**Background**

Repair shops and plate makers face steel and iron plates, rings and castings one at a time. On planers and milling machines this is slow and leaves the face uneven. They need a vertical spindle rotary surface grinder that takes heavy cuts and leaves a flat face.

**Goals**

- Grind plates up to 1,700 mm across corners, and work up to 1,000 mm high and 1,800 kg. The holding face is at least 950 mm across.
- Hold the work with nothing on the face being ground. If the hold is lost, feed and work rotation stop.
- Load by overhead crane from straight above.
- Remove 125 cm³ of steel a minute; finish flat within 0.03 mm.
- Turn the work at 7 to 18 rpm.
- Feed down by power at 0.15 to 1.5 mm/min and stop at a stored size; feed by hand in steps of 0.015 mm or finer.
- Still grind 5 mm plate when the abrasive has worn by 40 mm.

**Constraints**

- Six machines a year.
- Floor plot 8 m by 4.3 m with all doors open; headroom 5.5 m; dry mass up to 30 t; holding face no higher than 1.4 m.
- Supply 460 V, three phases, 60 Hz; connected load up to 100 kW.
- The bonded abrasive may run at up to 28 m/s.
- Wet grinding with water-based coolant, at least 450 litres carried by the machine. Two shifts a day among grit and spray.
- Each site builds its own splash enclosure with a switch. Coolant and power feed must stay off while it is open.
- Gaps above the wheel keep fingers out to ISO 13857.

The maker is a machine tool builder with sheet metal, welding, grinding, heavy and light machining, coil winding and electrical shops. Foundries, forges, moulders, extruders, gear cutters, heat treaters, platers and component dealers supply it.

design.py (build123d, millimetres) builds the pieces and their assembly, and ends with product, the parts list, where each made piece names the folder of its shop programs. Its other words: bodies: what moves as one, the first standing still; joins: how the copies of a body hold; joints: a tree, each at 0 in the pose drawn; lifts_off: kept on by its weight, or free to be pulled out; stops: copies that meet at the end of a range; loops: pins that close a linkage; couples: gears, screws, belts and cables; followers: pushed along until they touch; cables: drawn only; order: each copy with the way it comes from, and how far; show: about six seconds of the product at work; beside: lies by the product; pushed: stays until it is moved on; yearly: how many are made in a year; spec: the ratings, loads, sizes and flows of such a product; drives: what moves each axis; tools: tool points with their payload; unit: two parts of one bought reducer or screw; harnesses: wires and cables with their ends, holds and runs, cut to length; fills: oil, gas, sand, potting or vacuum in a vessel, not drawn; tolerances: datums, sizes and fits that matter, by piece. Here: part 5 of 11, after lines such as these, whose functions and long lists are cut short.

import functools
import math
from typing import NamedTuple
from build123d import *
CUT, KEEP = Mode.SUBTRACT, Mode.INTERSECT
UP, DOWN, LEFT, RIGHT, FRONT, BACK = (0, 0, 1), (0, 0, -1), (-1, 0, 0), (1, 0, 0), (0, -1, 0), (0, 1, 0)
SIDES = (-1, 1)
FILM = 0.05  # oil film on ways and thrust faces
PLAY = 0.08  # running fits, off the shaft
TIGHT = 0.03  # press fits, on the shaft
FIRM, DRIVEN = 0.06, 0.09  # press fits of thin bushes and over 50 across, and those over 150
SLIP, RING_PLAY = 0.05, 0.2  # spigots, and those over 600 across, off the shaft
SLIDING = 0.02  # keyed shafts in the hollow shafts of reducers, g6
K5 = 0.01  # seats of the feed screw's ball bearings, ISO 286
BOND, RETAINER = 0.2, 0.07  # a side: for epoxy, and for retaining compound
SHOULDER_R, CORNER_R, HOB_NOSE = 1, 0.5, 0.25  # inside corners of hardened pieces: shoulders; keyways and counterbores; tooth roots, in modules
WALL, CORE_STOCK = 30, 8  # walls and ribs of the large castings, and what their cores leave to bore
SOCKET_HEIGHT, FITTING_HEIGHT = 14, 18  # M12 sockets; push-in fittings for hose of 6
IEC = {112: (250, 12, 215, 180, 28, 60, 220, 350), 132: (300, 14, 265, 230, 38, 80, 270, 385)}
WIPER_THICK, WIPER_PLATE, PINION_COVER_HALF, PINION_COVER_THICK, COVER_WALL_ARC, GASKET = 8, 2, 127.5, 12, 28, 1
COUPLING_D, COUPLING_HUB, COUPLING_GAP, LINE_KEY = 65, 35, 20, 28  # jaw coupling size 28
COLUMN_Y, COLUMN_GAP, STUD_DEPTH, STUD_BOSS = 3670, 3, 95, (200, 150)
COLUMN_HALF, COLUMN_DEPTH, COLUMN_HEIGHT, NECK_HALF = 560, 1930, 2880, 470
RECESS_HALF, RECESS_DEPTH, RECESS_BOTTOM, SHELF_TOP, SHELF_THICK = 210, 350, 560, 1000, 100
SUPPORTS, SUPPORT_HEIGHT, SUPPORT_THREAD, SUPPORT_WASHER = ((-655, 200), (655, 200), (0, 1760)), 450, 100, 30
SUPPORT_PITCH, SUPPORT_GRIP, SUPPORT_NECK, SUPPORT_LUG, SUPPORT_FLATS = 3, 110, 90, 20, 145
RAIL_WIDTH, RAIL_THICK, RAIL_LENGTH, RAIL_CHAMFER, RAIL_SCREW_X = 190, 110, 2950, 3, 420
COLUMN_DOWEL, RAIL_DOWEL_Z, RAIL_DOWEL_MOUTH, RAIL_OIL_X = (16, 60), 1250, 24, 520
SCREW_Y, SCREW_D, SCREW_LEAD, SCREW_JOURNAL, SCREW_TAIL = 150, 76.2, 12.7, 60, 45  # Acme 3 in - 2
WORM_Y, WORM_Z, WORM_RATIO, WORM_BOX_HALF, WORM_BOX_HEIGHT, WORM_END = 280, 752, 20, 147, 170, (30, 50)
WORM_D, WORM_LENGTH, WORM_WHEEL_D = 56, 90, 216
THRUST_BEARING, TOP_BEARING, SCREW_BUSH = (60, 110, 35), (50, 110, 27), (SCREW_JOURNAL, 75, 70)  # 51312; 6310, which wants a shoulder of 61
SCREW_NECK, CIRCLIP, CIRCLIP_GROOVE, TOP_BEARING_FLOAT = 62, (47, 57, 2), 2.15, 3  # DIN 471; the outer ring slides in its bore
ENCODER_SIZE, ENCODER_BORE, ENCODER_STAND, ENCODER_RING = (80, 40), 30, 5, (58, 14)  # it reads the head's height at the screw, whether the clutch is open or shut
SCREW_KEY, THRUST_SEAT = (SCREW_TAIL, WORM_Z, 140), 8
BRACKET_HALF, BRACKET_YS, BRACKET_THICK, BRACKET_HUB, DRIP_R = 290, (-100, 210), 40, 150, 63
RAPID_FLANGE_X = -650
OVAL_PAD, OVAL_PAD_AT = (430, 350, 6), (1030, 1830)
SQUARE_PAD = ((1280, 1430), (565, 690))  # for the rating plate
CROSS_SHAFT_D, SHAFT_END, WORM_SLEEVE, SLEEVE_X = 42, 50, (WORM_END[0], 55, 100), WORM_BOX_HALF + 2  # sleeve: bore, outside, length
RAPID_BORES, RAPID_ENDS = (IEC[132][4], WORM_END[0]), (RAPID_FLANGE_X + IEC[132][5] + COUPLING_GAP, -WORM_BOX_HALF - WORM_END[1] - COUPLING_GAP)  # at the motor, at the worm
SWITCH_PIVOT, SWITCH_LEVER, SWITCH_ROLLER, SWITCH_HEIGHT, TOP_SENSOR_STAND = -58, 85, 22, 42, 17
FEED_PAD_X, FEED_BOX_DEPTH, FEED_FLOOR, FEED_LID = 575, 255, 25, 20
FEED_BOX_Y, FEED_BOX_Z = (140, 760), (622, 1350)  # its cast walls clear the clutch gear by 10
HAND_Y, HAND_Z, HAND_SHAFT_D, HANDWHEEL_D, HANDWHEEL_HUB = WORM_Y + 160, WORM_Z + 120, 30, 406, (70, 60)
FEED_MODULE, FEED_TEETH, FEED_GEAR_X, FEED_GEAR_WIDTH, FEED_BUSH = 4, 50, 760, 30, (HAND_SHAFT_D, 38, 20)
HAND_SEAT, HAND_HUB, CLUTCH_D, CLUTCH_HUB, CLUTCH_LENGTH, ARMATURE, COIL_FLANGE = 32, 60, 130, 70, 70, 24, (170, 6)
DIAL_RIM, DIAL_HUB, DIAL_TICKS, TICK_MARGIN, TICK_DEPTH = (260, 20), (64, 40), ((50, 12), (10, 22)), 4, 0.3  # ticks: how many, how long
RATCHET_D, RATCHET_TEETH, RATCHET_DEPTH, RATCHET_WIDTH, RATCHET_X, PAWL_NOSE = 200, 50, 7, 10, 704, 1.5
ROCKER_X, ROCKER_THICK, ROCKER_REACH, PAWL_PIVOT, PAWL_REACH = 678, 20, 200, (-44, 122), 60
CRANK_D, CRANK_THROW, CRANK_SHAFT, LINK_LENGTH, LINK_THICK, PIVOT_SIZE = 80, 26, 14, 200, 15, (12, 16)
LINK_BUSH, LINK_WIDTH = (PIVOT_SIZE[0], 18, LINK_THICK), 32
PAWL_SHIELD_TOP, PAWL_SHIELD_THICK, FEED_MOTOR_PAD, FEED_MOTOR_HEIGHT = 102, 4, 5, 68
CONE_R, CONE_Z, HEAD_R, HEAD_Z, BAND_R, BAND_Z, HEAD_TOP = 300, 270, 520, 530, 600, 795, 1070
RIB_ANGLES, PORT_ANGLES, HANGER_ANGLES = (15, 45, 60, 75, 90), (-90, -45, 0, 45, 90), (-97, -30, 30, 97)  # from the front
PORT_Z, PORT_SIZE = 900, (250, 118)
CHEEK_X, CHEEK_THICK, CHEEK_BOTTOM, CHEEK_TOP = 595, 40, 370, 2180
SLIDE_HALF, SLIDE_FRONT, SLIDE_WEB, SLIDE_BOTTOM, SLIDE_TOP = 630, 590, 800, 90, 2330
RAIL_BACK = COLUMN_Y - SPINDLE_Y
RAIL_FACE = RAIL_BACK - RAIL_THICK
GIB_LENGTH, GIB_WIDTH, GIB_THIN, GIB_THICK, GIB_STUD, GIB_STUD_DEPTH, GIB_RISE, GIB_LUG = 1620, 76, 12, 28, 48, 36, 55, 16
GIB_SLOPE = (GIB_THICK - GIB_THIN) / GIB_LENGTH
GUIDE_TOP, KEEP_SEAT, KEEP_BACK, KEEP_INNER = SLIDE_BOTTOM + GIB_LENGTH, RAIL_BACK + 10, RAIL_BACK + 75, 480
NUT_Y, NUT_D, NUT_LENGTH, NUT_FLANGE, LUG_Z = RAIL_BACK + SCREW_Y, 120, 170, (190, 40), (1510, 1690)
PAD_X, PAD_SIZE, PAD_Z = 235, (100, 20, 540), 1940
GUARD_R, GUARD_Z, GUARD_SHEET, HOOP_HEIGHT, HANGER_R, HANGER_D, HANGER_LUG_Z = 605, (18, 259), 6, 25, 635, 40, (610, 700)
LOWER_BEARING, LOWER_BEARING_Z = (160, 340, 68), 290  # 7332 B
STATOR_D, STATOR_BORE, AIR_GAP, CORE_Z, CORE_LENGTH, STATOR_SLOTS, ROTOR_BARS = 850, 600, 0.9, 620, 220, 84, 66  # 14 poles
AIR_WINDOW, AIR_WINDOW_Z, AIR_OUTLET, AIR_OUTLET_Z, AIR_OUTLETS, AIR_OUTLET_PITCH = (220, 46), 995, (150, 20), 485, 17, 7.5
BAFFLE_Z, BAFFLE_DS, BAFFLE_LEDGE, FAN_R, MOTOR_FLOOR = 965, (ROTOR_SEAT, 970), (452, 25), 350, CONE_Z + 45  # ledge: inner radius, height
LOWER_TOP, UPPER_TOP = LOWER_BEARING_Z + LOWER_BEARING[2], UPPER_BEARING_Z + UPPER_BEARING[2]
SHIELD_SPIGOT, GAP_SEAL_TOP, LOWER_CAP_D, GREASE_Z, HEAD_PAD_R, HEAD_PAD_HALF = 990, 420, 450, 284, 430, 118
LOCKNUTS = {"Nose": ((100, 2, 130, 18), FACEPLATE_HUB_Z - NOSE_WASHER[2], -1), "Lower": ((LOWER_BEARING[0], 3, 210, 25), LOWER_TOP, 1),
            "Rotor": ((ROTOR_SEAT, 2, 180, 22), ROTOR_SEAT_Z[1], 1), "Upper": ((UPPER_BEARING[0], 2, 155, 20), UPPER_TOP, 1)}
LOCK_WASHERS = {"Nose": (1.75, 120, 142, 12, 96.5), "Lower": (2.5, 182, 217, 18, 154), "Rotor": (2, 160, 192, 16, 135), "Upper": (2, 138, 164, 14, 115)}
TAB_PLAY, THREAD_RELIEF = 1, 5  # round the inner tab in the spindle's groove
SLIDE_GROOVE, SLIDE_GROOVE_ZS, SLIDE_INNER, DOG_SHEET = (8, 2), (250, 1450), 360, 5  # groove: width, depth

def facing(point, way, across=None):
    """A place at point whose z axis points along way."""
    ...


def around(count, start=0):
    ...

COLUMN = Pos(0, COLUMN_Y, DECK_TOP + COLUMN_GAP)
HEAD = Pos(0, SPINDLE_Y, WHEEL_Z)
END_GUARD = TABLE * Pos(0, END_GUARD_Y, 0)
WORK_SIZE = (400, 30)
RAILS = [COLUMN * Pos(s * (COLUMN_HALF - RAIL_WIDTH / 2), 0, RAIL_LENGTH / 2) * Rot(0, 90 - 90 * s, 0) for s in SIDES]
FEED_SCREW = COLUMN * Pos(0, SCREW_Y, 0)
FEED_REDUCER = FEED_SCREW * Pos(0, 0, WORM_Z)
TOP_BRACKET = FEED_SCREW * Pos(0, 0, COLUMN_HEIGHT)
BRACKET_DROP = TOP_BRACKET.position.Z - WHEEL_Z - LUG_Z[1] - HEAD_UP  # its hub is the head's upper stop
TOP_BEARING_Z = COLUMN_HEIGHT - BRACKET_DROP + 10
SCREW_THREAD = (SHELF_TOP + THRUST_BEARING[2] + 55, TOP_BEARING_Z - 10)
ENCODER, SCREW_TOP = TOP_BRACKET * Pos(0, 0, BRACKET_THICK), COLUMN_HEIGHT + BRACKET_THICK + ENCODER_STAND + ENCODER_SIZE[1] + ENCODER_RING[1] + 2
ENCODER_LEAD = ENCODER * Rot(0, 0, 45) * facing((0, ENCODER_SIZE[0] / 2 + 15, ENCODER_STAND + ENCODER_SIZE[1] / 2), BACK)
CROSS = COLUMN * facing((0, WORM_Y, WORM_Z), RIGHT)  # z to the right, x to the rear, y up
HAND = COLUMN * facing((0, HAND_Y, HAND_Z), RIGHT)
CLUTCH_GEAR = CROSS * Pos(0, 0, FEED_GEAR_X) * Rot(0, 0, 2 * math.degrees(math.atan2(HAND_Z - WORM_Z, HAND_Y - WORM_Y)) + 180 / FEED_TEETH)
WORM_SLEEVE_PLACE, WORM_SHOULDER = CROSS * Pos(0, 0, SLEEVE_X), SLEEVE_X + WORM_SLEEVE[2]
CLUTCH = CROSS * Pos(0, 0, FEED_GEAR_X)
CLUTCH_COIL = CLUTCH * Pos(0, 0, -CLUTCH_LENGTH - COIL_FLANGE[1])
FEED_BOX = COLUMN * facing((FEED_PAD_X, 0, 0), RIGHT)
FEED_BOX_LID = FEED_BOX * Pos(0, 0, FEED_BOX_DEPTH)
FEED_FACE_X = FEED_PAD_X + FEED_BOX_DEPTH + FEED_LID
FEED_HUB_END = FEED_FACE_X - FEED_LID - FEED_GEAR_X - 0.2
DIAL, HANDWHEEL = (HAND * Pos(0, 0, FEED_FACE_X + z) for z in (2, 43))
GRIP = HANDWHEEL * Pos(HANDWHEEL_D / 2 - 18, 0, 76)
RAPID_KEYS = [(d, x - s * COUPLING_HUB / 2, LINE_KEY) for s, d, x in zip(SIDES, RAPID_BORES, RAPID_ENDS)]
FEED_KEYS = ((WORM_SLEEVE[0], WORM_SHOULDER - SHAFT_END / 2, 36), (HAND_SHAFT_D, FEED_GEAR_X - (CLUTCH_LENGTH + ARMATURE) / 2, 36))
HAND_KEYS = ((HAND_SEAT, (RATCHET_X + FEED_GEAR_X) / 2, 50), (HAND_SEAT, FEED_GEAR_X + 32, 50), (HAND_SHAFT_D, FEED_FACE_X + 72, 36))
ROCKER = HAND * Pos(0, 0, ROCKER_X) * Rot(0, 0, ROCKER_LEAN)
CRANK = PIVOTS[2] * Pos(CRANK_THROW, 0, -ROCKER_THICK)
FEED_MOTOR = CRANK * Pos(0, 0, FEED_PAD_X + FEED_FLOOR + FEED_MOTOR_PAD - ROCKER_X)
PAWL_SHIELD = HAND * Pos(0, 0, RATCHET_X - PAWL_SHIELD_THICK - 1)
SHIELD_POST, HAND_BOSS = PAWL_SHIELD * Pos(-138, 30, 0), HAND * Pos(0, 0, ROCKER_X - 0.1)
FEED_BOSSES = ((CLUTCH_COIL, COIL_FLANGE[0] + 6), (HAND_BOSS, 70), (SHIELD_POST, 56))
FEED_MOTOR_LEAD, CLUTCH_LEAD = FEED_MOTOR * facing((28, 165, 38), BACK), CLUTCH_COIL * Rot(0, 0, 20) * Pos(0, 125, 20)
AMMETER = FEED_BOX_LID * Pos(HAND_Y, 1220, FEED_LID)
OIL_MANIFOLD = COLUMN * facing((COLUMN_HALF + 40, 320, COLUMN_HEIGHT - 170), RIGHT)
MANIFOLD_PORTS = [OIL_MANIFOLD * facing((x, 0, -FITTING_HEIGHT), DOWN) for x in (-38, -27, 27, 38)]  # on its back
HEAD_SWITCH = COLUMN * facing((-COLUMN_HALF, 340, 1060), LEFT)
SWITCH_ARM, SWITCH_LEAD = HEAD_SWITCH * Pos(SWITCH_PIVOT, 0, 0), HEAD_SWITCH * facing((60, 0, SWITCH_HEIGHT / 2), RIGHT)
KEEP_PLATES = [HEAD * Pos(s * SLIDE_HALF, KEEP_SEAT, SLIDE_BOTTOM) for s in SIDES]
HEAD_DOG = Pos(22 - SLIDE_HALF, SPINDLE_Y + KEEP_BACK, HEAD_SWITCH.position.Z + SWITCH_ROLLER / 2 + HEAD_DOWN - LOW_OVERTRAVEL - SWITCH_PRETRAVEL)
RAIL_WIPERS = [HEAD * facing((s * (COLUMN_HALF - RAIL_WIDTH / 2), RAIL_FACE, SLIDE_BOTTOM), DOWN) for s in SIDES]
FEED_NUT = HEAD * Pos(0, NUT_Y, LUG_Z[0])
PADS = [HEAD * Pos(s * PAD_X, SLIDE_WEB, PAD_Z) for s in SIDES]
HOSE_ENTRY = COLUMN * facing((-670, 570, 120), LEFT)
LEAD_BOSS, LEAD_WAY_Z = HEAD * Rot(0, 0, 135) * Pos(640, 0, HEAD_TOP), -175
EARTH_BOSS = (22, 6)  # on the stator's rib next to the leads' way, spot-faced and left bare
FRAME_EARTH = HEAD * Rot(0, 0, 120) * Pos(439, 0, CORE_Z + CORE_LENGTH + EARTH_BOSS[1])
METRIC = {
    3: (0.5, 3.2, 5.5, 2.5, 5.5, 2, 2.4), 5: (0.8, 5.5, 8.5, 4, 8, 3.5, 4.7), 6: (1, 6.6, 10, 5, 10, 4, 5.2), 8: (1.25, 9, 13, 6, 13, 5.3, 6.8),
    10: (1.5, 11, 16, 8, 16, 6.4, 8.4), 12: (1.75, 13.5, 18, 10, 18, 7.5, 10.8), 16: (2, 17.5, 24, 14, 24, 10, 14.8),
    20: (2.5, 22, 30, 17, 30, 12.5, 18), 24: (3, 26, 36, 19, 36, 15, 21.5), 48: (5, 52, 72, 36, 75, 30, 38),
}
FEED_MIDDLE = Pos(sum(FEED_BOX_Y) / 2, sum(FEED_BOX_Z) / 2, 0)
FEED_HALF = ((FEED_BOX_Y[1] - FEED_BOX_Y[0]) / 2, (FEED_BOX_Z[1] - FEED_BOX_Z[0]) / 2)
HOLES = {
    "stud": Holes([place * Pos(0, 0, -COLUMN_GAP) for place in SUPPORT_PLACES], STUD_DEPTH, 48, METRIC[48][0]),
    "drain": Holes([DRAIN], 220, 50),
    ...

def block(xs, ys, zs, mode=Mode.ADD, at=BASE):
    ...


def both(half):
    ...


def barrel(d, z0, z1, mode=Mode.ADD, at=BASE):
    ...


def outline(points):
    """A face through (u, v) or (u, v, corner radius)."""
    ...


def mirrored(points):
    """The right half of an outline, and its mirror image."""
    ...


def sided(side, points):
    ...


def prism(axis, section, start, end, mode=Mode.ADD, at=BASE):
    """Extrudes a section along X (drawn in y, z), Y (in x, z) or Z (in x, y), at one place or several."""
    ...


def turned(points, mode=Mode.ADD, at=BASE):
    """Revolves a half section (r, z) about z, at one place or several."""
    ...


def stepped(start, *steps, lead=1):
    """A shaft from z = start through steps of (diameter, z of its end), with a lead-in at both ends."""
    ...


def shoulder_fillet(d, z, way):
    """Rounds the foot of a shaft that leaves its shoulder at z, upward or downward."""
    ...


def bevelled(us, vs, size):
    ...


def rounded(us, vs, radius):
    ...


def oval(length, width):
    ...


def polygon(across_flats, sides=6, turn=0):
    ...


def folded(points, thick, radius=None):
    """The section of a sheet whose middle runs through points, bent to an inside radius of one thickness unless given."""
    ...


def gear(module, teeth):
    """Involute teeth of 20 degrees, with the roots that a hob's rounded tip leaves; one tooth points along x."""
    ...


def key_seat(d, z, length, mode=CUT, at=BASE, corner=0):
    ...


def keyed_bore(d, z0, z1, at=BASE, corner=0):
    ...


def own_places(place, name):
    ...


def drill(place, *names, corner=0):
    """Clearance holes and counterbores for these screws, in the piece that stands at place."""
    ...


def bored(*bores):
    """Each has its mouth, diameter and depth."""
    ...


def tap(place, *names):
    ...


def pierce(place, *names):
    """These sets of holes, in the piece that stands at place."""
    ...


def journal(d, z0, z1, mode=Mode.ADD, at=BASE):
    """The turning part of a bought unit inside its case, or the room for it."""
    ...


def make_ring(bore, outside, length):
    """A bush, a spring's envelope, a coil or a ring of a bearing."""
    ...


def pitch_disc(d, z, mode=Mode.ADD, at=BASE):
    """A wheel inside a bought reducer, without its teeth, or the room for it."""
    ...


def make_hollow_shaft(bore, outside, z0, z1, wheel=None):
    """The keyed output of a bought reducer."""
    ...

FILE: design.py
def make_end_guard():
    with BuildPart() as part:
        prism("Y", rounded((-206, 230), (-70, 185), 20), -8, 0)
        drill(END_GUARD, "End guard screw")
        tap(END_GUARD, "Box screw")
    return part.part


def make_workpiece():
    with BuildPart() as part:
        stepped(0, WORK_SIZE)
    return part.part


# Column and down feed.

def column_body(inset=0):
    """Square at the rails and the sole, rounded over the top and down the back."""
    back, top = COLUMN_DEPTH - inset, COLUMN_HEIGHT - inset
    with BuildPart(mode=Mode.PRIVATE) as body:
        prism("X", [(2 * inset, 0), (back, 0), (back, top, 420 - inset), (2 * inset, top)], *both(COLUMN_HALF - inset))
        fillet([e for e in body.edges() if abs(e.center().X) > 1 and e.center().Z > 1 and e.center().Y > 100], 85 - inset)
        for side in SIDES:
            neck = [(NECK_HALF - inset, -10), (NECK_HALF - inset, 130 + inset, 40), (COLUMN_HALF + 9 - inset, 240 + inset), (COLUMN_HALF + 9, -10)]
            prism("Z", sided(side, neck), 0, COLUMN_HEIGHT, CUT)
    return body.part


def column_core():
    """The room inside, less three webs, the walls of the screw's recess and the rear support."""
    with BuildPart(mode=Mode.PRIVATE) as core:
        add(column_body(WALL))
        for z, thick in ((0, 50), (1400, WALL), (2050, WALL)):
            block(both(COLUMN_HALF), (0, COLUMN_DEPTH), (z, z + thick), CUT)
        prism("Z", rounded(both(380), (520, 1560), 150), 0, 2200)
        block(both(RECESS_HALF + WALL), (0, RECESS_DEPTH + 45), (RECESS_BOTTOM - WALL, COLUMN_HEIGHT), CUT)
        block(both(300), (0, 420), (COLUMN_HEIGHT - 60, COLUMN_HEIGHT), CUT)
        block(both(90), (SUPPORTS[2][1] - 90, COLUMN_DEPTH), (0, SUPPORT_HEIGHT), CUT)
    return core.part


def column_casting():
    cross, supports = COLUMN.inverse() * CROSS, [Pos(x, y, 0) for x, y in SUPPORTS]
    with BuildPart(mode=Mode.PRIVATE) as casting:
        add(column_body())
        barrel(190, 0, SUPPORT_HEIGHT, at=supports[:2])
        for side, (x, y) in zip(SIDES, SUPPORTS):
            prism("Z", sided(side, [(NECK_HALF - 10, 120), (abs(x), 120), (abs(x) + 80, y), (COLUMN_HALF - 10, 1250), (NECK_HALF - 10, 1250)]), 0, SUPPORT_HEIGHT - 30)
            prism("Z", sided(side, [(COLUMN_HALF, 330, 15), (685, 330, 15), (590, 860, 10), (COLUMN_HALF, 860, 10)]), 0, SUPPORT_HEIGHT - 60, CUT)
        barrel(IEC[132][0] + 10, RAPID_FLANGE_X, 10 - NECK_HALF, at=cross)
        prism("X", rounded(FEED_BOX_Y, FEED_BOX_Z, 40), NECK_HALF - 10, FEED_PAD_X)
        prism("Z", rounded(both(75), both(45), 12), -60, 0, at=COLUMN.inverse() * OIL_MANIFOLD)
        with BuildSketch(Plane.YZ.offset(COLUMN_HALF)), Locations(OVAL_PAD_AT):
            Ellipse(OVAL_PAD[0] / 2, OVAL_PAD[1] / 2)
        extrude(amount=OVAL_PAD[2])
        prism("X", rounded(*SQUARE_PAD, 8), COLUMN_HALF, COLUMN_HALF + OVAL_PAD[2])
        add(column_core(), mode=CUT)
        # The recess for screw, nut and worm gear, with the shelf of the thrust bearing; cores for cross shaft, bushings and hose
        for low, high in ((RECESS_BOTTOM, SHELF_TOP - SHELF_THICK), (SHELF_TOP + THRUST_SEAT, COLUMN_HEIGHT)):
            prism("Z", mirrored([(RECESS_HALF, -10), (RECESS_HALF, RECESS_DEPTH, 10)]), low, high, CUT)
        barrel(80, RAPID_FLANGE_X, FEED_PAD_X, CUT, cross)
        barrel(IEC[132][3] - 2 * CORE_STOCK, RAPID_FLANGE_X, -RECESS_HALF - 2 * WALL, CUT, cross)
        barrel(SUPPORT_THREAD + 4 * CORE_STOCK, HOLES["support"].depth, SUPPORT_HEIGHT - 50, CUT, supports)
        barrel(SUPPORT_THREAD + 2 * CORE_STOCK, HOLES["support"].depth, SUPPORT_HEIGHT, CUT, supports)
        barrel(50, -170, 20, CUT, COLUMN.inverse() * HOSE_ENTRY)
        # Holes for a lifting bar, and the arch over the rear support.
        barrel(110, *both(COLUMN_HALF), CUT, facing((0, 700, 2200), RIGHT))
        prism("Y", mirrored([(170, SUPPORT_HEIGHT, 10), (170, SUPPORT_HEIGHT + 350, 160)]), COLUMN_DEPTH - WALL - 10, COLUMN_DEPTH, CUT)
    return casting.part


# Mouth, diameter and depth of the bores for the screw's bush and thrust bearing, and for the motor's spigot (IEC 132 B5).
COLUMN_BORES = ((Pos(0, SCREW_Y, SHELF_TOP + THRUST_SEAT), SCREW_BUSH[1], SHELF_THICK + THRUST_SEAT), (Pos(0, SCREW_Y, SHELF_TOP + THRUST_SEAT), THRUST_BEARING[1] + RING_PLAY, THRUST_SEAT),
                (facing((RAPID_FLANGE_X, WORM_Y, WORM_Z), LEFT), IEC[132][3], 5))
COLUMN_SCREWS = ("Rail screw", "Feed reducer screw", "Top bracket screw", "Rapid motor screw", "Feed box screw", "Head stop screw", "Oil manifold screw", "Head switch screw",
                 "Box screw", "Power strip screw", "Feeder clamp screw")
COLUMN_HOLES = ("column hose", "manifold hoses", "stop gland", "roof gland", "switch gland", "hose gland", "feed cables", "rapid fitting", "top sensor")


def make_column():
    with BuildPart() as part:
        add(column_casting())
        bored(*COLUMN_BORES)
        pierce(COLUMN, *COLUMN_HOLES, "support", "seat dowel", "bracket dowel", "box dowel")
        tap(COLUMN, *COLUMN_SCREWS)
    return part.part


def make_rail():
    """Oil leaves its three sliding faces at mid-height, which the head always covers. Countersinks take the hard skin off the dowel holes, for the fitter's reamer."""
    with BuildPart() as part:
        block(both(RAIL_WIDTH / 2), (-RAIL_THICK, 0), both(RAIL_LENGTH / 2))
        chamfer(part.edges().filter_by(Axis.Z), RAIL_CHAMFER)
        pierce(RAILS[1], "rail dowel", "rail eye", "rail port", "rail inlet", "rail gallery", "rail outlet")
        turned([(0, -RAIL_DOWEL_MOUTH / 2), (RAIL_DOWEL_MOUTH / 2, 0), (0, 0)], CUT, own_places(RAILS[1], "rail dowel"))
        drill(RAILS[1], "Rail screw", corner=CORNER_R)
    return part.part


def lug_slot():
    return facing((0, 0, SUPPORT_HEIGHT), RIGHT, UP) * oval(3 * SUPPORT_LUG + 2, SUPPORT_LUG + 1)


def make_support_bushing():
    """Threaded M100 x 3 into the column; only its foot touches the base."""
    with BuildPart() as part:
        stepped(-COLUMN_GAP, (SUPPORT_THREAD, SUPPORT_GRIP), (SUPPORT_NECK, SUPPORT_HEIGHT - 6), lead=2)
        barrel(METRIC[48][1], -COLUMN_GAP, SUPPORT_HEIGHT, CUT)
        extrude(lug_slot(), SUPPORT_NECK, both=True, mode=CUT)
    return part.part


def washer_lugs():
    return outline(rounded(both(SUPPORT_NECK / 2 - 1), both(SUPPORT_LUG / 2), 2))


def make_hexagon_washer():
    """Its two lugs turn the bushing."""
    with BuildPart() as part:
        prism("Z", polygon(SUPPORT_FLATS), 0, SUPPORT_WASHER)
        prism("Z", washer_lugs(), -SUPPORT_LUG, 0)
        barrel(METRIC[48][1], -SUPPORT_LUG, SUPPORT_WASHER, CUT)
    return part.part


def make_feed_screw():
    """The Acme thread is drawn plain"""
    collar, (start, end), groove = SHELF_TOP + THRUST_BEARING[2], SCREW_THREAD, TOP_BEARING_Z + TOP_BEARING[2]
    with BuildPart() as part:
        stepped(WORM_Z - 80, (SCREW_TAIL - SLIDING, WORM_Z + WORM_BOX_HEIGHT / 2 + 2), (SCREW_JOURNAL - PLAY, collar - 17), (SCREW_JOURNAL + K5, collar),
                (100, collar + 25), (SCREW_NECK, start), (SCREW_D, end), (SCREW_NECK, TOP_BEARING_Z), (TOP_BEARING[0] + K5, groove),
                (CIRCLIP[0], groove + CIRCLIP_GROOVE), (TOP_BEARING[0] - RING_PLAY, groove + 7), (ENCODER_BORE - SLIDING, SCREW_TOP))
        key_seat(*SCREW_KEY)
        pierce(FEED_SCREW, "screw eye")
    return part.part


def make_circlip(bore, outside, thick):
    lugs = [Pos(bore / 2 + 3.5, side * 5, 0) for side in SIDES]
    with BuildPart() as part:
        add(make_ring(bore, outside, thick))
        barrel(7, 0, thick, at=lugs)
        barrel(2.5, 0, thick, CUT, lugs)
        block((0, outside), both(2), (0, thick), CUT)
    return part.part


def make_encoder():
    """Rides on the screw; a spring plate keeps it from turning."""
    d, top = ENCODER_SIZE[0], ENCODER_STAND + ENCODER_SIZE[1]
    with BuildPart() as part:
        stepped(ENCODER_STAND, (d, top))
        for side in SIDES:
            prism("Y", folded(sided(side, [(d / 2 - 8, ENCODER_STAND), (d / 2 + 4, ENCODER_STAND), (d / 2 + 4, 0.5), (d / 2 + 22, 0.5)]), 1), *both(10))
        prism("Z", polygon(13), -17, 0, at=ENCODER.inverse() * ENCODER_LEAD)
        journal(ENCODER_BORE + 8, ENCODER_STAND, top, CUT)
        drill(ENCODER, "Encoder screw")
    return part.part


def make_encoder_hub():
    """The hollow shaft with its clamping ring."""
    top, (ring, height) = ENCODER_STAND + ENCODER_SIZE[1], ENCODER_RING
    with BuildPart() as part:
        journal(ENCODER_BORE + 8, ENCODER_STAND, top)
        stepped(top, (ENCODER_BORE + 8, top + 1), (ring, top + height), lead=0.5)
        block((0, ring), both(0.5), (top + 1, top + height), CUT)
        barrel(ENCODER_BORE, 0, top + height, CUT)
        drill(ENCODER, "Encoder ring screw")
        tap(ENCODER, "Encoder ring screw")
    return part.part


def make_feed_nut():
    with BuildPart() as part:
        stepped(-NUT_FLANGE[1], (NUT_FLANGE[0], 0), (NUT_D - PLAY, NUT_LENGTH), lead=2)
        barrel(SCREW_D, -NUT_FLANGE[1], NUT_LENGTH, CUT)
        tap(FEED_NUT, "Feed nut screw")
    return part.part


def top_bracket_casting():
    with BuildPart(mode=Mode.PRIVATE) as casting:
        prism("Z", rounded(both(BRACKET_HALF), BRACKET_YS, 25), 0, BRACKET_THICK)
        barrel(BRACKET_HUB, -BRACKET_DROP, 0)
        barrel(TOP_BEARING[1] - 2 * CORE_STOCK, -BRACKET_DROP, 0, CUT)
    return casting.part


BRACKET_BORES = ((facing((0, 0, -BRACKET_DROP), DOWN), TOP_BEARING[1] + SLIDING, 10 + TOP_BEARING[2] + TOP_BEARING_FLOAT), (Pos(0, 0, BRACKET_THICK), ENCODER_BORE + 2, BRACKET_THICK))


def make_top_bracket():
    """Oil drips through its hub into the cup over the feed nut."""
    with BuildPart() as part:
        add(top_bracket_casting())
        bored(*BRACKET_BORES)
        pierce(TOP_BRACKET, "bracket dowel", "drip port", "drip", "drip mouth")
        drill(TOP_BRACKET, "Top bracket screw")
        tap(TOP_BRACKET, "Encoder screw")
    return part.part


def make_feed_reducer():
    back, worm = RECESS_DEPTH - SCREW_Y, FEED_REDUCER.inverse() * CROSS
    with BuildPart() as part:
        prism("Z", mirrored([(WORM_BOX_HALF, -130, 125), (WORM_BOX_HALF, back - 20), (196, back - 20), (196, back)]), *both(WORM_BOX_HEIGHT / 2))
        journal(70, *both(WORM_BOX_HEIGHT / 2), CUT)
        pitch_disc(WORM_WHEEL_D, 0, CUT)
        journal(40, *both(WORM_BOX_HALF), CUT, worm)
        barrel(WORM_D + 2, *both(WORM_LENGTH / 2 + FILM), CUT, worm)
        drill(FEED_REDUCER, "Feed reducer screw")
    return part.part


def make_feed_reducer_output():
    with BuildPart() as part:
        add(make_hollow_shaft(SCREW_TAIL, 70, *both(WORM_BOX_HEIGHT / 2), WORM_WHEEL_D))
        Torus(WORM_Y - SCREW_Y, WORM_D / 2 + 0.3, mode=CUT)
    return part.part


def make_feed_reducer_input():
    d, reach = WORM_END
    with BuildPart() as part:
        stepped(-WORM_BOX_HALF - reach, (d, WORM_BOX_HALF + reach))
        journal(40, *both(WORM_BOX_HALF))
        barrel(WORM_D, *both(WORM_LENGTH / 2))
        for side in SIDES:
            key_seat(d, side * (WORM_BOX_HALF + reach / 2 + 2), 40, Mode.ADD)
    return part.part


def make_worm_sleeve():
    bore, outside, length = WORM_SLEEVE
    with BuildPart() as part:
        stepped(0, (outside, length))
        keyed_bore(bore, 0, length)
        tap(WORM_SLEEVE_PLACE, "Cross shaft set screw")
    return part.part


def make_keyed_shaft(keys, start, *steps):
    with BuildPart() as part:
        stepped(start, *steps)
        for key in keys:
            key_seat(*key)
    return part.part


def make_rapid_shaft():
    """Floats between two jaw couplings, which take up the offset of motor and worm."""
    (motor, worm), (start, end) = RAPID_BORES, RAPID_ENDS
    return make_keyed_shaft(RAPID_KEYS, start, (motor - SLIDING, start + COUPLING_HUB), (CROSS_SHAFT_D, end - COUPLING_HUB), (worm - SLIDING, end))


def make_feed_shaft():
    """Couples the worm to the feed box's clutch."""
    return make_keyed_shaft(FEED_KEYS, WORM_SHOULDER - SHAFT_END, (WORM_SLEEVE[0] + TIGHT, WORM_SHOULDER), (CROSS_SHAFT_D, FEED_GEAR_X - CLUTCH_LENGTH),
                            (HAND_SHAFT_D + TIGHT, FEED_GEAR_X - ARMATURE), (HAND_SHAFT_D - PLAY, FEED_FACE_X - 1))


def make_hand_shaft():
    return make_keyed_shaft(HAND_KEYS, ROCKER_X - FEED_BUSH[2] - 2, (HAND_SHAFT_D - PLAY, ROCKER_X + ROCKER_THICK + 0.1), (CROSS_SHAFT_D, RATCHET_X),
                            (HAND_SEAT + TIGHT, FEED_FACE_X - FEED_LID - 2), (HAND_SHAFT_D - PLAY, FEED_FACE_X + 100))


def make_clutch_coil():
    with BuildPart() as part:
        stepped(0, COIL_FLANGE, (CLUTCH_D, COIL_FLANGE[1] + 14.5))
        block(both(14), (-65, 10), (-14, 0), at=CLUTCH_COIL.inverse() * CLUTCH_LEAD)  # the terminals face the box's lid
        barrel(91, 0, CLUTCH_LENGTH, CUT)
        drill(CLUTCH_COIL, "Clutch coil screw")
    return part.part


def make_clutch_rotor():
    with BuildPart() as part:
        stepped(-CLUTCH_LENGTH, (90, 15 - CLUTCH_LENGTH), (CLUTCH_D, -ARMATURE))
        keyed_bore(HAND_SHAFT_D, -CLUTCH_LENGTH, 0)
        tap(CLUTCH, "Clutch rotor set screw")
        barrel(METRIC[8][1], 0, CLUTCH_D / 2, CUT, own_places(CLUTCH, "Clutch rotor set screw"))
    return part.part


def make_clutch_armature():
    with BuildPart() as part:
        stepped(0.2 - ARMATURE, (CLUTCH_D, 0), (CLUTCH_HUB - SLIP, FEED_HUB_END))
        barrel(FEED_BUSH[1] + FIRM + 2 * RETAINER, -ARMATURE, FEED_HUB_END, CUT)
        tap(CLUTCH, "Clutch gear screw")
    return part.part


def make_clutch_gear():
    with BuildPart() as part:
        prism("Z", gear(FEED_MODULE, FEED_TEETH), 0, FEED_GEAR_WIDTH)
        barrel(CLUTCH_HUB, 0, FEED_GEAR_WIDTH, CUT)
        drill(CLUTCH_GEAR, "Clutch gear screw")
    return part.part


def make_hand_gear():
    with BuildPart() as part:
        prism("Z", gear(FEED_MODULE, FEED_TEETH), 0, FEED_GEAR_WIDTH)
        barrel(HAND_HUB, 0, FEED_HUB_END)
        keyed_bore(HAND_SEAT, 0, FEED_HUB_END)
        tap(HAND * Pos(0, 0, FEED_GEAR_X), "Hand gear set screw")
    return part.part


def ratchet_gap():
    """Down the face of one tooth, and up the back of the next, which keeps a land of 1."""
    r = RATCHET_D / 2
    root, tip = Vector(r - RATCHET_DEPTH, 0), Vector(r, 0).rotate(Axis.Z, 360 / RATCHET_TEETH - math.degrees(1 / r))
    beyond = root + (tip - root) * 1.4
    return [(r + 4, 0), (root.X, 0, PAWL_NOSE), (beyond.X, beyond.Y)]


def make_ratchet():
    with BuildPart() as part:
        barrel(RATCHET_D, 0, RATCHET_WIDTH)
        prism("Z", ratchet_gap(), 0, RATCHET_WIDTH, CUT, around(RATCHET_TEETH))
        barrel(HAND_HUB, 0, FEED_GEAR_X - RATCHET_X)
        shoulder_fillet(HAND_HUB, RATCHET_WIDTH, 1)
        keyed_bore(HAND_SEAT, 0, FEED_GEAR_X - RATCHET_X, corner=CORNER_R)
    return part.part


def make_rocker():
    x, y = PAWL_PIVOT
    with BuildPart() as part:
        prism("Z", [(32, -32, 31), (16, ROCKER_REACH + 16, 15), (-16, ROCKER_REACH + 16, 15), (x - 20, y, 15), (-32, -32, 31)], 0, ROCKER_THICK)
        barrel(FEED_BUSH[1], 0, ROCKER_THICK, CUT)
        pierce(ROCKER, "pivot")
    return part.part

def make_pawl():
    """Falls by its weight; the nose is a wedge of 45 degrees."""
    ray = lambda length, angle: Vector(length, 0).rotate(Axis.Z, angle)
    point = Vector(PAWL_REACH, 0) - ray(PAWL_NOSE / math.sin(math.radians(22.5)), 137.5)
    brow, chin = point + ray(24, 115), point + ray(22, 160)
    with BuildPart() as part:
        prism("Z", [(point.X, point.Y, PAWL_NOSE), (brow.X, brow.Y, 5), (-13, 13, 12), (-13, -13, 12), (12, -13, 11), (20, 5, 6), (chin.X, chin.Y, 10)], 0, LINK_THICK)
        barrel(PIVOT_SIZE[0], 0, LINK_THICK, CUT)
    return part.part


def make_pawl_shield():
    top = PAWL_SHIELD_TOP
    with BuildPart() as part:
        prism("Z", [(4, top, 3), (-20, top, 10), (-156, 60, 8), (-156, 0, 8), (-110, 0, 10), (10, 60, 5), (20, top - 14, 3)], 0, PAWL_SHIELD_THICK)
        drill(PAWL_SHIELD, "Pawl shield screw")
    return part.part


def make_feed_link():
    with BuildPart() as part:
        prism("Z", Pos(LINK_LENGTH / 2, 0) * oval(LINK_LENGTH + LINK_WIDTH, LINK_WIDTH), 0, LINK_THICK)
        barrel(LINK_BUSH[1], 0, LINK_THICK, CUT, [Pos(x, 0, 0) for x in (0, LINK_LENGTH)])
    return part.part


def make_crank():
    with BuildPart() as part:
        stepped(0, (CRANK_D, ROCKER_THICK))
        keyed_bore(CRANK_SHAFT, 0, ROCKER_THICK)
        pierce(CRANK, "pivot")
        tap(CRANK, "Crank set screw")
    return part.part


def make_feed_motor():
    """The worm's housing on its flange, with the motor lying beside it."""
    with BuildPart() as part:
        prism("Z", rounded(both(76), both(35), 8), 0, 8)
        barrel(84, 0, FEED_MOTOR_HEIGHT)
        turned([(0, -165), (20, -165), (20, -120), (30, -115), (30, 0, 8), (0, 0)], at=FEED_MOTOR.inverse() * FEED_MOTOR_LEAD)
        journal(CRANK_SHAFT, 20, FEED_MOTOR_HEIGHT, CUT)
        drill(FEED_MOTOR, "Feed motor screw")
    return part.part


def make_feed_motor_shaft():
    seat = (FEED_MOTOR.inverse() * CRANK).position.Z
    with BuildPart() as part:
        stepped(20, (CRANK_SHAFT, seat + ROCKER_THICK - 1))
        journal(CRANK_SHAFT, 21, FEED_MOTOR_HEIGHT - 1)
        key_seat(CRANK_SHAFT, seat + 9, 16, Mode.ADD)
    return part.part


def in_feed_box(place):
    return (FEED_BOX * FEED_MIDDLE).inverse() * place


def feed_box_casting():
    """Its floor has bosses for clutch and hand shaft, a post for the pawl's shield and a pad for the motor."""
    x, y = FEED_HALF
    with BuildPart(mode=Mode.PRIVATE) as casting:
        prism("Z", rounded(both(x), both(y), 40), 0, FEED_BOX_DEPTH)
        prism("Z", rounded(both(x - 26), both(y - 16), 25), FEED_FLOOR, FEED_BOX_DEPTH, CUT)
        for place, d in FEED_BOSSES:
            barrel(d, FEED_PAD_X - place.position.X, 0, at=in_feed_box(place))
        prism("Z", rounded(both(80), both(44), 8), -FEED_MOTOR_PAD, 0, at=in_feed_box(FEED_MOTOR))
        barrel(120, -FEED_BOX_DEPTH, 0, CUT, in_feed_box(CLUTCH_COIL))
    return casting.part


HAND_BORE = (in_feed_box(HAND_BOSS), FEED_BUSH[1], FEED_BUSH[2] + 8)
LID_BORES = [(FEED_MIDDLE.inverse() * Pos(y, z, FEED_LID), FEED_BUSH[1], FEED_LID) for y, z in ((WORM_Y, WORM_Z), (HAND_Y, HAND_Z))]
FEED_BOX_SCREWS = ("Feed lid screw", "Clutch coil screw", "Feed motor screw", "Pawl shield screw", "Feed clamp screw")


def make_feed_box():
    place = FEED_BOX * FEED_MIDDLE
    with BuildPart() as part:
        add(feed_box_casting())
        bored(HAND_BORE)
        pierce(place, "feed box gland", "box dowel", "lid dowel")
        drill(place, "Feed box screw")
        tap(place, *FEED_BOX_SCREWS)
    return part.part


def feed_lid_casting():
    with BuildPart(mode=Mode.PRIVATE) as casting:
        prism("Z", rounded(both(FEED_HALF[0]), both(FEED_HALF[1]), 40), 0, FEED_LID)
    return casting.part


def ammeter_cutout():
    """92 x 92, IEC 61554."""
    x, y, _ = in_feed_box(AMMETER).position
    return rounded((x - 46, x + 46), (y - 46, y + 46), 4)


def make_feed_box_lid():
    place = FEED_BOX_LID * FEED_MIDDLE
    with BuildPart() as part:
        add(feed_lid_casting())
        bored(*LID_BORES)
        prism("Z", ammeter_cutout(), 0, FEED_LID, CUT)
        pierce(place, "lid dowel", "lid eye")
        drill(place, "Feed lid screw")
        tap(place, "Ammeter screw")
    return part.part


def make_ammeter():
    with BuildPart() as part:
        prism("Z", rounded(both(46), both(46), 4), -55, 0)
        prism("Z", rounded(both(60), both(60), 6), 0, 8)
        prism("Z", rounded(both(41), both(41), 3), 6, 8, CUT)
        drill(AMMETER, "Ammeter screw")
    return part.part


def make_dial():
    """Fifty ticks of 0.0127 mm."""
    (d, thick), (_, length) = DIAL_RIM, DIAL_HUB
    with BuildPart() as part:
        stepped(0, DIAL_RIM, DIAL_HUB)
        barrel(HAND_SHAFT_D, 0, length, CUT)
        for count, tick in DIAL_TICKS:
            prism("Z", Pos(d / 2 - TICK_MARGIN - tick / 2, 0) * oval(tick, 1), thick - TICK_DEPTH, thick, CUT, around(count))
        tap(DIAL, "Dial set screw")
    return part.part


def handwheel_casting():
    rim_r, _, top = (HANDWHEEL.inverse() * GRIP).position
    rim_z = top - 24
    with BuildPart(mode=Mode.PRIVATE) as casting:
        stepped(0, HANDWHEEL_HUB, lead=3)
        with Locations((0, 0, rim_z)):
            Torus(rim_r, HANDWHEEL_D / 2 - rim_r)
        prism("Y", [(25, 26), (rim_r, rim_z - 8), (rim_r, rim_z + 8), (25, 48)], -13, 13, at=around(4))
        barrel(28, rim_z, top, at=Pos(rim_r, 0, 0))
    return casting.part


def make_handwheel():
    with BuildPart() as part:
        add(handwheel_casting())
        keyed_bore(HAND_SHAFT_D, 0, HANDWHEEL_HUB[1])
        pierce(HANDWHEEL, "grip")
        tap(HANDWHEEL, "Handwheel set screw")
    return part.part


def make_grip():
    with BuildPart() as part:
        turned([(0, -15), (5, -15), (5, 0), (10, 0), (8, 20), (16, 70), (12, 100, 8), (0, 100)])
    return part.part


def make_oil_manifold():
    with BuildPart() as part:
        block(both(45), both(15), (0, 30))
        prism("Y", Pos(0, 15) * polygon(22), -40, -15, at=[Pos(s * 32, 0, 0) for s in SIDES])
        barrel(10, -FITTING_HEIGHT, 0, at=[OIL_MANIFOLD.inverse() * port for port in MANIFOLD_PORTS])
        drill(OIL_MANIFOLD, "Oil manifold screw")
    return part.part


def make_limit_switch():
    with BuildPart() as part:
        prism("Z", rounded((-75, 45), both(21), 4), 0, SWITCH_HEIGHT)
        prism("Z", polygon(20), -15, 0, at=HEAD_SWITCH.inverse() * SWITCH_LEAD)
        journal(8, 10, SWITCH_HEIGHT, CUT, Pos(SWITCH_PIVOT, 0, 0))
        drill(HEAD_SWITCH, "Head switch screw")
    return part.part


def make_switch_lever():
    with BuildPart() as part:
        journal(8, 11, SWITCH_HEIGHT - 1)
        barrel(8, SWITCH_HEIGHT - 1, SWITCH_HEIGHT + 1)
        prism("Z", Pos(-SWITCH_LEVER / 2, 0) * oval(SWITCH_LEVER + 14, 14), SWITCH_HEIGHT + 1, SWITCH_HEIGHT + 6)
        barrel(SWITCH_ROLLER, SWITCH_HEIGHT + 6, SWITCH_HEIGHT + 16, at=Pos(-SWITCH_LEVER, 0, 0))
    return part.part


# Head.

def from_front(angles):
    """Turns that bring +x to so many degrees from the front."""
    return [Rot(0, 0, angle - 90) for angle in angles]


def gib_profile(start=0):
    """Thickness and height of a gib whose sliding face is at start."""
    return [(start, 0), (start + GIB_THIN, 0), (start + GIB_THICK, GIB_LENGTH), (start, GIB_LENGTH)]


def head_drum():
    """The ribbed motor housing, still solid, with its band and the lugs for the guard's hangers."""
    with BuildPart(mode=Mode.PRIVATE) as drum:
        turned([(0, CONE_Z), (CONE_R, CONE_Z), (HEAD_R, HEAD_Z, 40), (HEAD_R, BAND_Z, 12), *bevelled((0, BAND_R), (BAND_Z, HEAD_TOP), 3)[1:5], (0, HEAD_TOP)])
        rib = [(CONE_R - 20, CONE_Z + 4), (CONE_R + 70, CONE_Z + 4), (BAND_R - 8, HEAD_Z - 75, 30), (BAND_R - 8, BAND_Z + 10), (CONE_R - 20, BAND_Z + 10)]
        prism("Y", rib, -12, 12, at=from_front([side * angle for side in SIDES for angle in RIB_ANGLES]))
        # Between the front ribs the band reaches lower, and the cone has a flat pad.
        with BuildSketch(Plane.XY.offset(BAND_Z - 85)):
            Circle(BAND_R - 2)
            Polygon((0, 0), (-180, -670), (180, -670), align=None, mode=KEEP)
        extrude(amount=100)
        prism("Y", [(CONE_R - 20, CONE_Z + 2), (HEAD_PAD_R, CONE_Z + 2), (HEAD_R - 20, HEAD_Z), (CONE_R - 20, HEAD_Z)], *both(HEAD_PAD_HALF), at=from_front([0]))
        prism("X", Pos(0, 455) * Rot(0, 0, 90) * oval(90, 40), 462, BAND_R, CUT, [from_front([0])[0] * Pos(0, s * 50, 0) for s in SIDES])
        prism("X", Pos(0, BAND_Z - 5) * oval(120, 18), BAND_R - 20, BAND_R + 5, CUT, from_front([0]))
        for angle in HANGER_ANGLES:
            lug = Rot(0, 0, angle) * Pos(0, -HANGER_R, 0)
            prism("Z", mirrored([(45, -45, 44), (45, 130)]), *HANGER_LUG_Z, at=lug)
    return drum.part


def head_slide():
    """Two hollow wings on the rails, a web between them, the lips round the rails and the nut's lug."""
    face = RAIL_FACE - FILM
    with BuildPart(mode=Mode.PRIVATE) as slide:
        prism("Z", mirrored([(320, SLIDE_WEB, 30), (420, SLIDE_FRONT, 30), (SLIDE_HALF, SLIDE_FRONT, 15), (SLIDE_HALF, face), (SLIDE_INNER, face), (SLIDE_INNER, SLIDE_WEB + 50)]), SLIDE_BOTTOM, SLIDE_TOP)
        prism("Z", rounded(both(SLIDE_HALF), (SLIDE_FRONT - 40, SLIDE_WEB + 10), 10), SLIDE_BOTTOM, SLIDE_BOTTOM + 35)
        barrel(2 * GUARD_R + 40, SLIDE_BOTTOM, SLIDE_BOTTOM + 35, CUT)
        for side in SIDES:
            prism("Z", sided(side, [(440, SLIDE_FRONT + WALL, 15), (SLIDE_HALF - WALL, SLIDE_FRONT + WALL, 15), (SLIDE_HALF - WALL, RAIL_FACE - 40, 15), (367, RAIL_FACE - 40, 15)]), SLIDE_BOTTOM + 40, SLIDE_TOP - WALL, CUT)
            barrel(80, SLIDE_TOP - 50, SLIDE_TOP, CUT, Pos(side * 510, 700, 0))
            barrel(50, SLIDE_BOTTOM, SLIDE_BOTTOM + 50, CUT, Pos(side * 480, 740, 0))
            block((side * (COLUMN_HALF - CORE_STOCK), side * SLIDE_HALF), (face - 10, KEEP_SEAT), (SLIDE_BOTTOM, GUIDE_TOP))
        prism("Z", mirrored([(110, SLIDE_WEB + 40), (110, NUT_Y + 60, 60), (50, NUT_Y + 180, 15)]), *LUG_Z)
        prism("X", [(SLIDE_WEB + 40, LUG_Z[0] - 220), (NUT_Y - 110, LUG_Z[0]), (SLIDE_WEB + 40, LUG_Z[0])], -40, 40)
    return slide.part


# Mouth, diameter and depth: the gap seal, the locknut's room and the lower bearing's seat; the stator's seat; the feed nut's.
CORED_BORES = (*((facing((0, 0, CONE_Z), DOWN), d, top - CONE_Z) for d, top in ((LOWER_BEARING[0] - 7, GAP_SEAL_TOP + CORE_STOCK), (300, LOWER_TOP + 37), (LOWER_BEARING[1], LOWER_TOP))),
               (Pos(0, 0, HEAD_TOP), STATOR_D, HEAD_TOP - CORE_Z), (Pos(0, NUT_Y, LUG_Z[1]), NUT_D, LUG_Z[1] - LUG_Z[0] + CORE_STOCK))
# With the end shield's register, the air baffle's seat and the oil cup over the nut.
HEAD_BORES = (*CORED_BORES, (Pos(0, 0, HEAD_TOP), SHIELD_SPIGOT, 15), (Pos(0, 0, HEAD_TOP), BAFFLE_DS[1] + 4, HEAD_TOP - BAFFLE_Z), (Pos(0, NUT_Y, LUG_Z[1]), 2 * DRIP_R + 8, 8))
HEAD_SCREWS = ("Keep screw", "Slide plug screw", "Pad screw", "Shield screw", "Air baffle screw", "Lower cap screw", "Dresser screw", "Cover screw", "Conduit body screw", "Saddle screw", "Rail wiper screw",
               "Wheel cover screw", "Frame earth screw")
HEAD_HOLES = ("lead fitting", "gib stud", "hanger", "head eye", "spindle nipple", "motor drain")


def head_casting():
    bore_r, inner = HEAD_R - WALL, CHEEK_X - CHEEK_THICK
    with BuildPart(mode=Mode.PRIVATE) as casting:
        add(head_drum())
        for side in SIDES:
            cheek = [(8, HEAD_Z - 70), (100, CHEEK_BOTTOM), (SLIDE_FRONT + 10, CHEEK_BOTTOM), (SLIDE_FRONT + 10, CHEEK_TOP), (SLIDE_FRONT - 30, CHEEK_TOP), (-50, HEAD_TOP - 10), (8, HEAD_TOP - 10)]
            prism("X", cheek, side * inner, side * CHEEK_X)
        plate = mirrored([(inner + 5, 110), (inner + 5, SLIDE_FRONT + 10), (425, SLIDE_FRONT + 10), (325, SLIDE_WEB + 10)])
        for z in (CHEEK_BOTTOM, HEAD_TOP - WALL - 6):
            prism("Z", plate, z, z + WALL)
            prism("Z", Pos(0, 690) * oval(360, 130), z, z + WALL, CUT)
        add(head_slide())
        # The air duct in the band, with two bosses behind each port.
        turned(bevelled((HEAD_R, BAND_R - 28), (BAND_Z + 28, HEAD_TOP - 45), 8), CUT)
        prism("X", Pos(0, PORT_Z) * oval(*PORT_SIZE), HEAD_R + 15, BAND_R + 10, CUT, from_front(PORT_ANGLES))
        for turn in from_front(PORT_ANGLES):
            for side in SIDES:
                turned([(0, -20), (48, -20), (48, 26), (43, 37), (32, 42), (0, 42)], at=turn * facing((HEAD_R, side * 60, PORT_Z), RIGHT))  # their rounded edges as two bevels
        prism("X", Pos(0, AIR_WINDOW_Z) * oval(*AIR_WINDOW), bore_r - 20, HEAD_R + 15, CUT, around(8, 22.5))
        outlets = from_front([180 + (k - AIR_OUTLETS // 2) * AIR_OUTLET_PITCH for k in range(AIR_OUTLETS)])
        prism("X", Pos(0, AIR_OUTLET_Z) * Rot(0, 0, 90) * oval(*AIR_OUTLET), CONE_R + 40, HEAD_R + 15, CUT, outlets)
        # The motor's room, the lower bearing's hub, the baffle's ledge, twelve ribs for the stator and the way of its leads
        turned([(0, GAP_SEAL_TOP), (230, GAP_SEAL_TOP), (230, MOTOR_FLOOR + 12), (242, MOTOR_FLOOR), (CONE_R, MOTOR_FLOOR), (bore_r, HEAD_Z + 10), (bore_r, HEAD_TOP), (0, HEAD_TOP)], CUT)
        add(Pos(0, 0, BAFFLE_Z - BAFFLE_LEDGE[1]) * make_ring(2 * BAFFLE_LEDGE[0], 2 * bore_r + 10, BAFFLE_LEDGE[1] + 5))
        prism("Y", [(400, CORE_Z - 25), (bore_r + 5, CORE_Z - 60), (bore_r + 5, CORE_Z + CORE_LENGTH), (400, CORE_Z + CORE_LENGTH)], -22, 22, at=around(12))
        barrel(EARTH_BOSS[0], -EARTH_BOSS[1], HOLES["earth seat"].depth, at=HEAD.inverse() * FRAME_EARTH)
        boss = HEAD.inverse() * LEAD_BOSS
        prism("Z", Pos(-20, 0) * oval(150, 110), LEAD_WAY_Z - 70, 0, at=boss)
        block((-145, -40), both(54), (LEAD_WAY_Z - 70, -20), at=boss)
        prism("Y", [(-170, LEAD_WAY_Z - 38), (32, LEAD_WAY_Z - 38, 60), (32, -20), (-35, -20), (-35, LEAD_WAY_Z + 38, 20), (-170, LEAD_WAY_Z + 38)], -35, 35, CUT, boss)
        bored(*((mouth, d - 2 * CORE_STOCK, depth - CORE_STOCK) for mouth, d, depth in CORED_BORES))
    return casting.part


def rail_channels():
    """The room of each rail between web and lip, in x and z; the right one widens for the side gib."""
    low, high = -50, GIB_LENGTH + 50
    lip = lambda side, z: (COLUMN_HALF + FILM + (GIB_THIN + GIB_SLOPE * z) * (side > 0), SLIDE_BOTTOM + z)
    return [sided(side, [(SLIDE_INNER, SLIDE_BOTTOM + low), lip(side, low), lip(side, high), (SLIDE_INNER, SLIDE_BOTTOM + high)]) for side in SIDES]


def slide_grooves(x=0, across=both(28)):
    """Oil grooves in x and z: one along the path of the rail's outlet, and four across."""
    (start, end), width = SLIDE_GROOVE_ZS, SLIDE_GROOVE[0]
    return [Pos(x, (start + end) / 2) * Rot(0, 0, 90) * oval(end - start, width),
            *(Pos(sum(across) / 2, z) * oval(abs(across[1] - across[0]), width) for z in range(start + 30, end, 380))]


def head_grooves():
    return [Pos(0, SLIDE_BOTTOM) * groove for s in SIDES for groove in slide_grooves(s * RAIL_OIL_X, (s * (COLUMN_HALF - RAIL_WIDTH + 15), s * (COLUMN_HALF - 15)))]


def make_head():
    face = RAIL_FACE - FILM
    with BuildPart() as part:
        add(head_casting())
        for channel in rail_channels():
            prism("Y", channel, face, KEEP_SEAT, CUT)
        for groove in head_grooves():
            prism("Y", groove, face - SLIDE_GROOVE[1], face, CUT)
        bored(*HEAD_BORES)
        pierce(HEAD, *HEAD_HOLES, "nipple seat", "earth seat", "head grease way", "stator dowel")
        tap(HEAD, *HEAD_SCREWS, "Hanger screw")
        drill(HEAD, "Feed nut screw")
    return part.part


def make_right_keep_plate():
    with BuildPart() as part:
        block((KEEP_INNER - SLIDE_HALF, 0), (0, KEEP_BACK - KEEP_SEAT), (0, GIB_LENGTH))
        prism("X", gib_profile(RAIL_BACK + FILM - KEEP_SEAT), KEEP_INNER - SLIDE_HALF, COLUMN_HALF - SLIDE_HALF, CUT)
        pierce(KEEP_PLATES[1], "gib stud")
        drill(KEEP_PLATES[1], "Keep screw")
    return part.part


def make_left_keep_plate():
    with BuildPart() as part:
        mirror(make_right_keep_plate(), Plane.YZ)
        tap(KEEP_PLATES[0], "Head dog screw")
    return part.part


def gib_outline():
    lug = GIB_LENGTH + GIB_RISE
    return [*gib_profile()[:3], (GIB_THICK, lug, 6), (GIB_STUD + 18, lug), (GIB_STUD + 18, lug + GIB_LUG), (0, lug + GIB_LUG)]


def make_gib():
    """Tapers 1 in 100; two nuts on a stud set it by its lug, and a third locks the stud."""
    lug = GIB_LENGTH + GIB_RISE
    with BuildPart() as part:
        prism("X", gib_outline(), *both(GIB_WIDTH / 2))
        for groove in slide_grooves():
            prism("Y", groove, 0, SLIDE_GROOVE[1], CUT)
        barrel(METRIC[12][1], lug, lug + GIB_LUG, CUT, Pos(0, GIB_STUD, 0))
    return part.part


def make_head_dog():
    """Its upturned lip keeps the switch's roller from springing back over it."""
    middle = DOG_SHEET / 2
    reach = SWITCH_ARM.position.Y - SWITCH_LEVER + 17 - HEAD_DOG.position.Y
    with BuildPart() as part:
        prism("X", folded([(middle, 70), (middle, middle), (reach, middle), (reach, 50)], DOG_SHEET), -20, 20)
        drill(HEAD_DOG, "Head dog screw")
    return part.part


def make_rail_wiper(thick=WIPER_THICK, gap=FILM):
    """The wiper, or with a wider gap the plate that clamps it."""
    with BuildPart() as part:
        prism("Z", rounded(both(RAIL_WIDTH / 2), (gap, 34), 2), 0, thick)
        drill(RAIL_WIPERS[0], "Rail wiper screw")
    return part.part


def make_pad():
    with BuildPart() as part:
        prism("Y", rounded(both(PAD_SIZE[0] / 2), both(PAD_SIZE[2] / 2), 10), -PAD_SIZE[1], 0)
        drill(PADS[0], "Pad screw")
    return part.part


def nut_thread(name):
    """Diameter, pitch, start and end of the spindle's thread for a locknut; its relief lies under the ring that is clamped."""
    (d, pitch, _, width), face, way = LOCKNUTS[name]
    return d, pitch, face, face + way * (THREAD_RELIEF + LOCK_WASHERS[name][0] + width)


def tab_groove(name):
    """Outline in y and z, and floor, of the groove for a lock washer's tab; it runs out past the thread's end."""
    (d, _, face, end), (*_, tab, across) = nut_thread(name), LOCK_WASHERS[name]
    width, mouth = tab + 2 * TAB_PLAY, end + LOCKNUTS[name][2] * THREAD_RELIEF
    return Pos(0, (face + mouth) / 2) * Rot(0, 0, 90) * oval(abs(mouth - face) + width, width), across - TAB_PLAY - d / 2
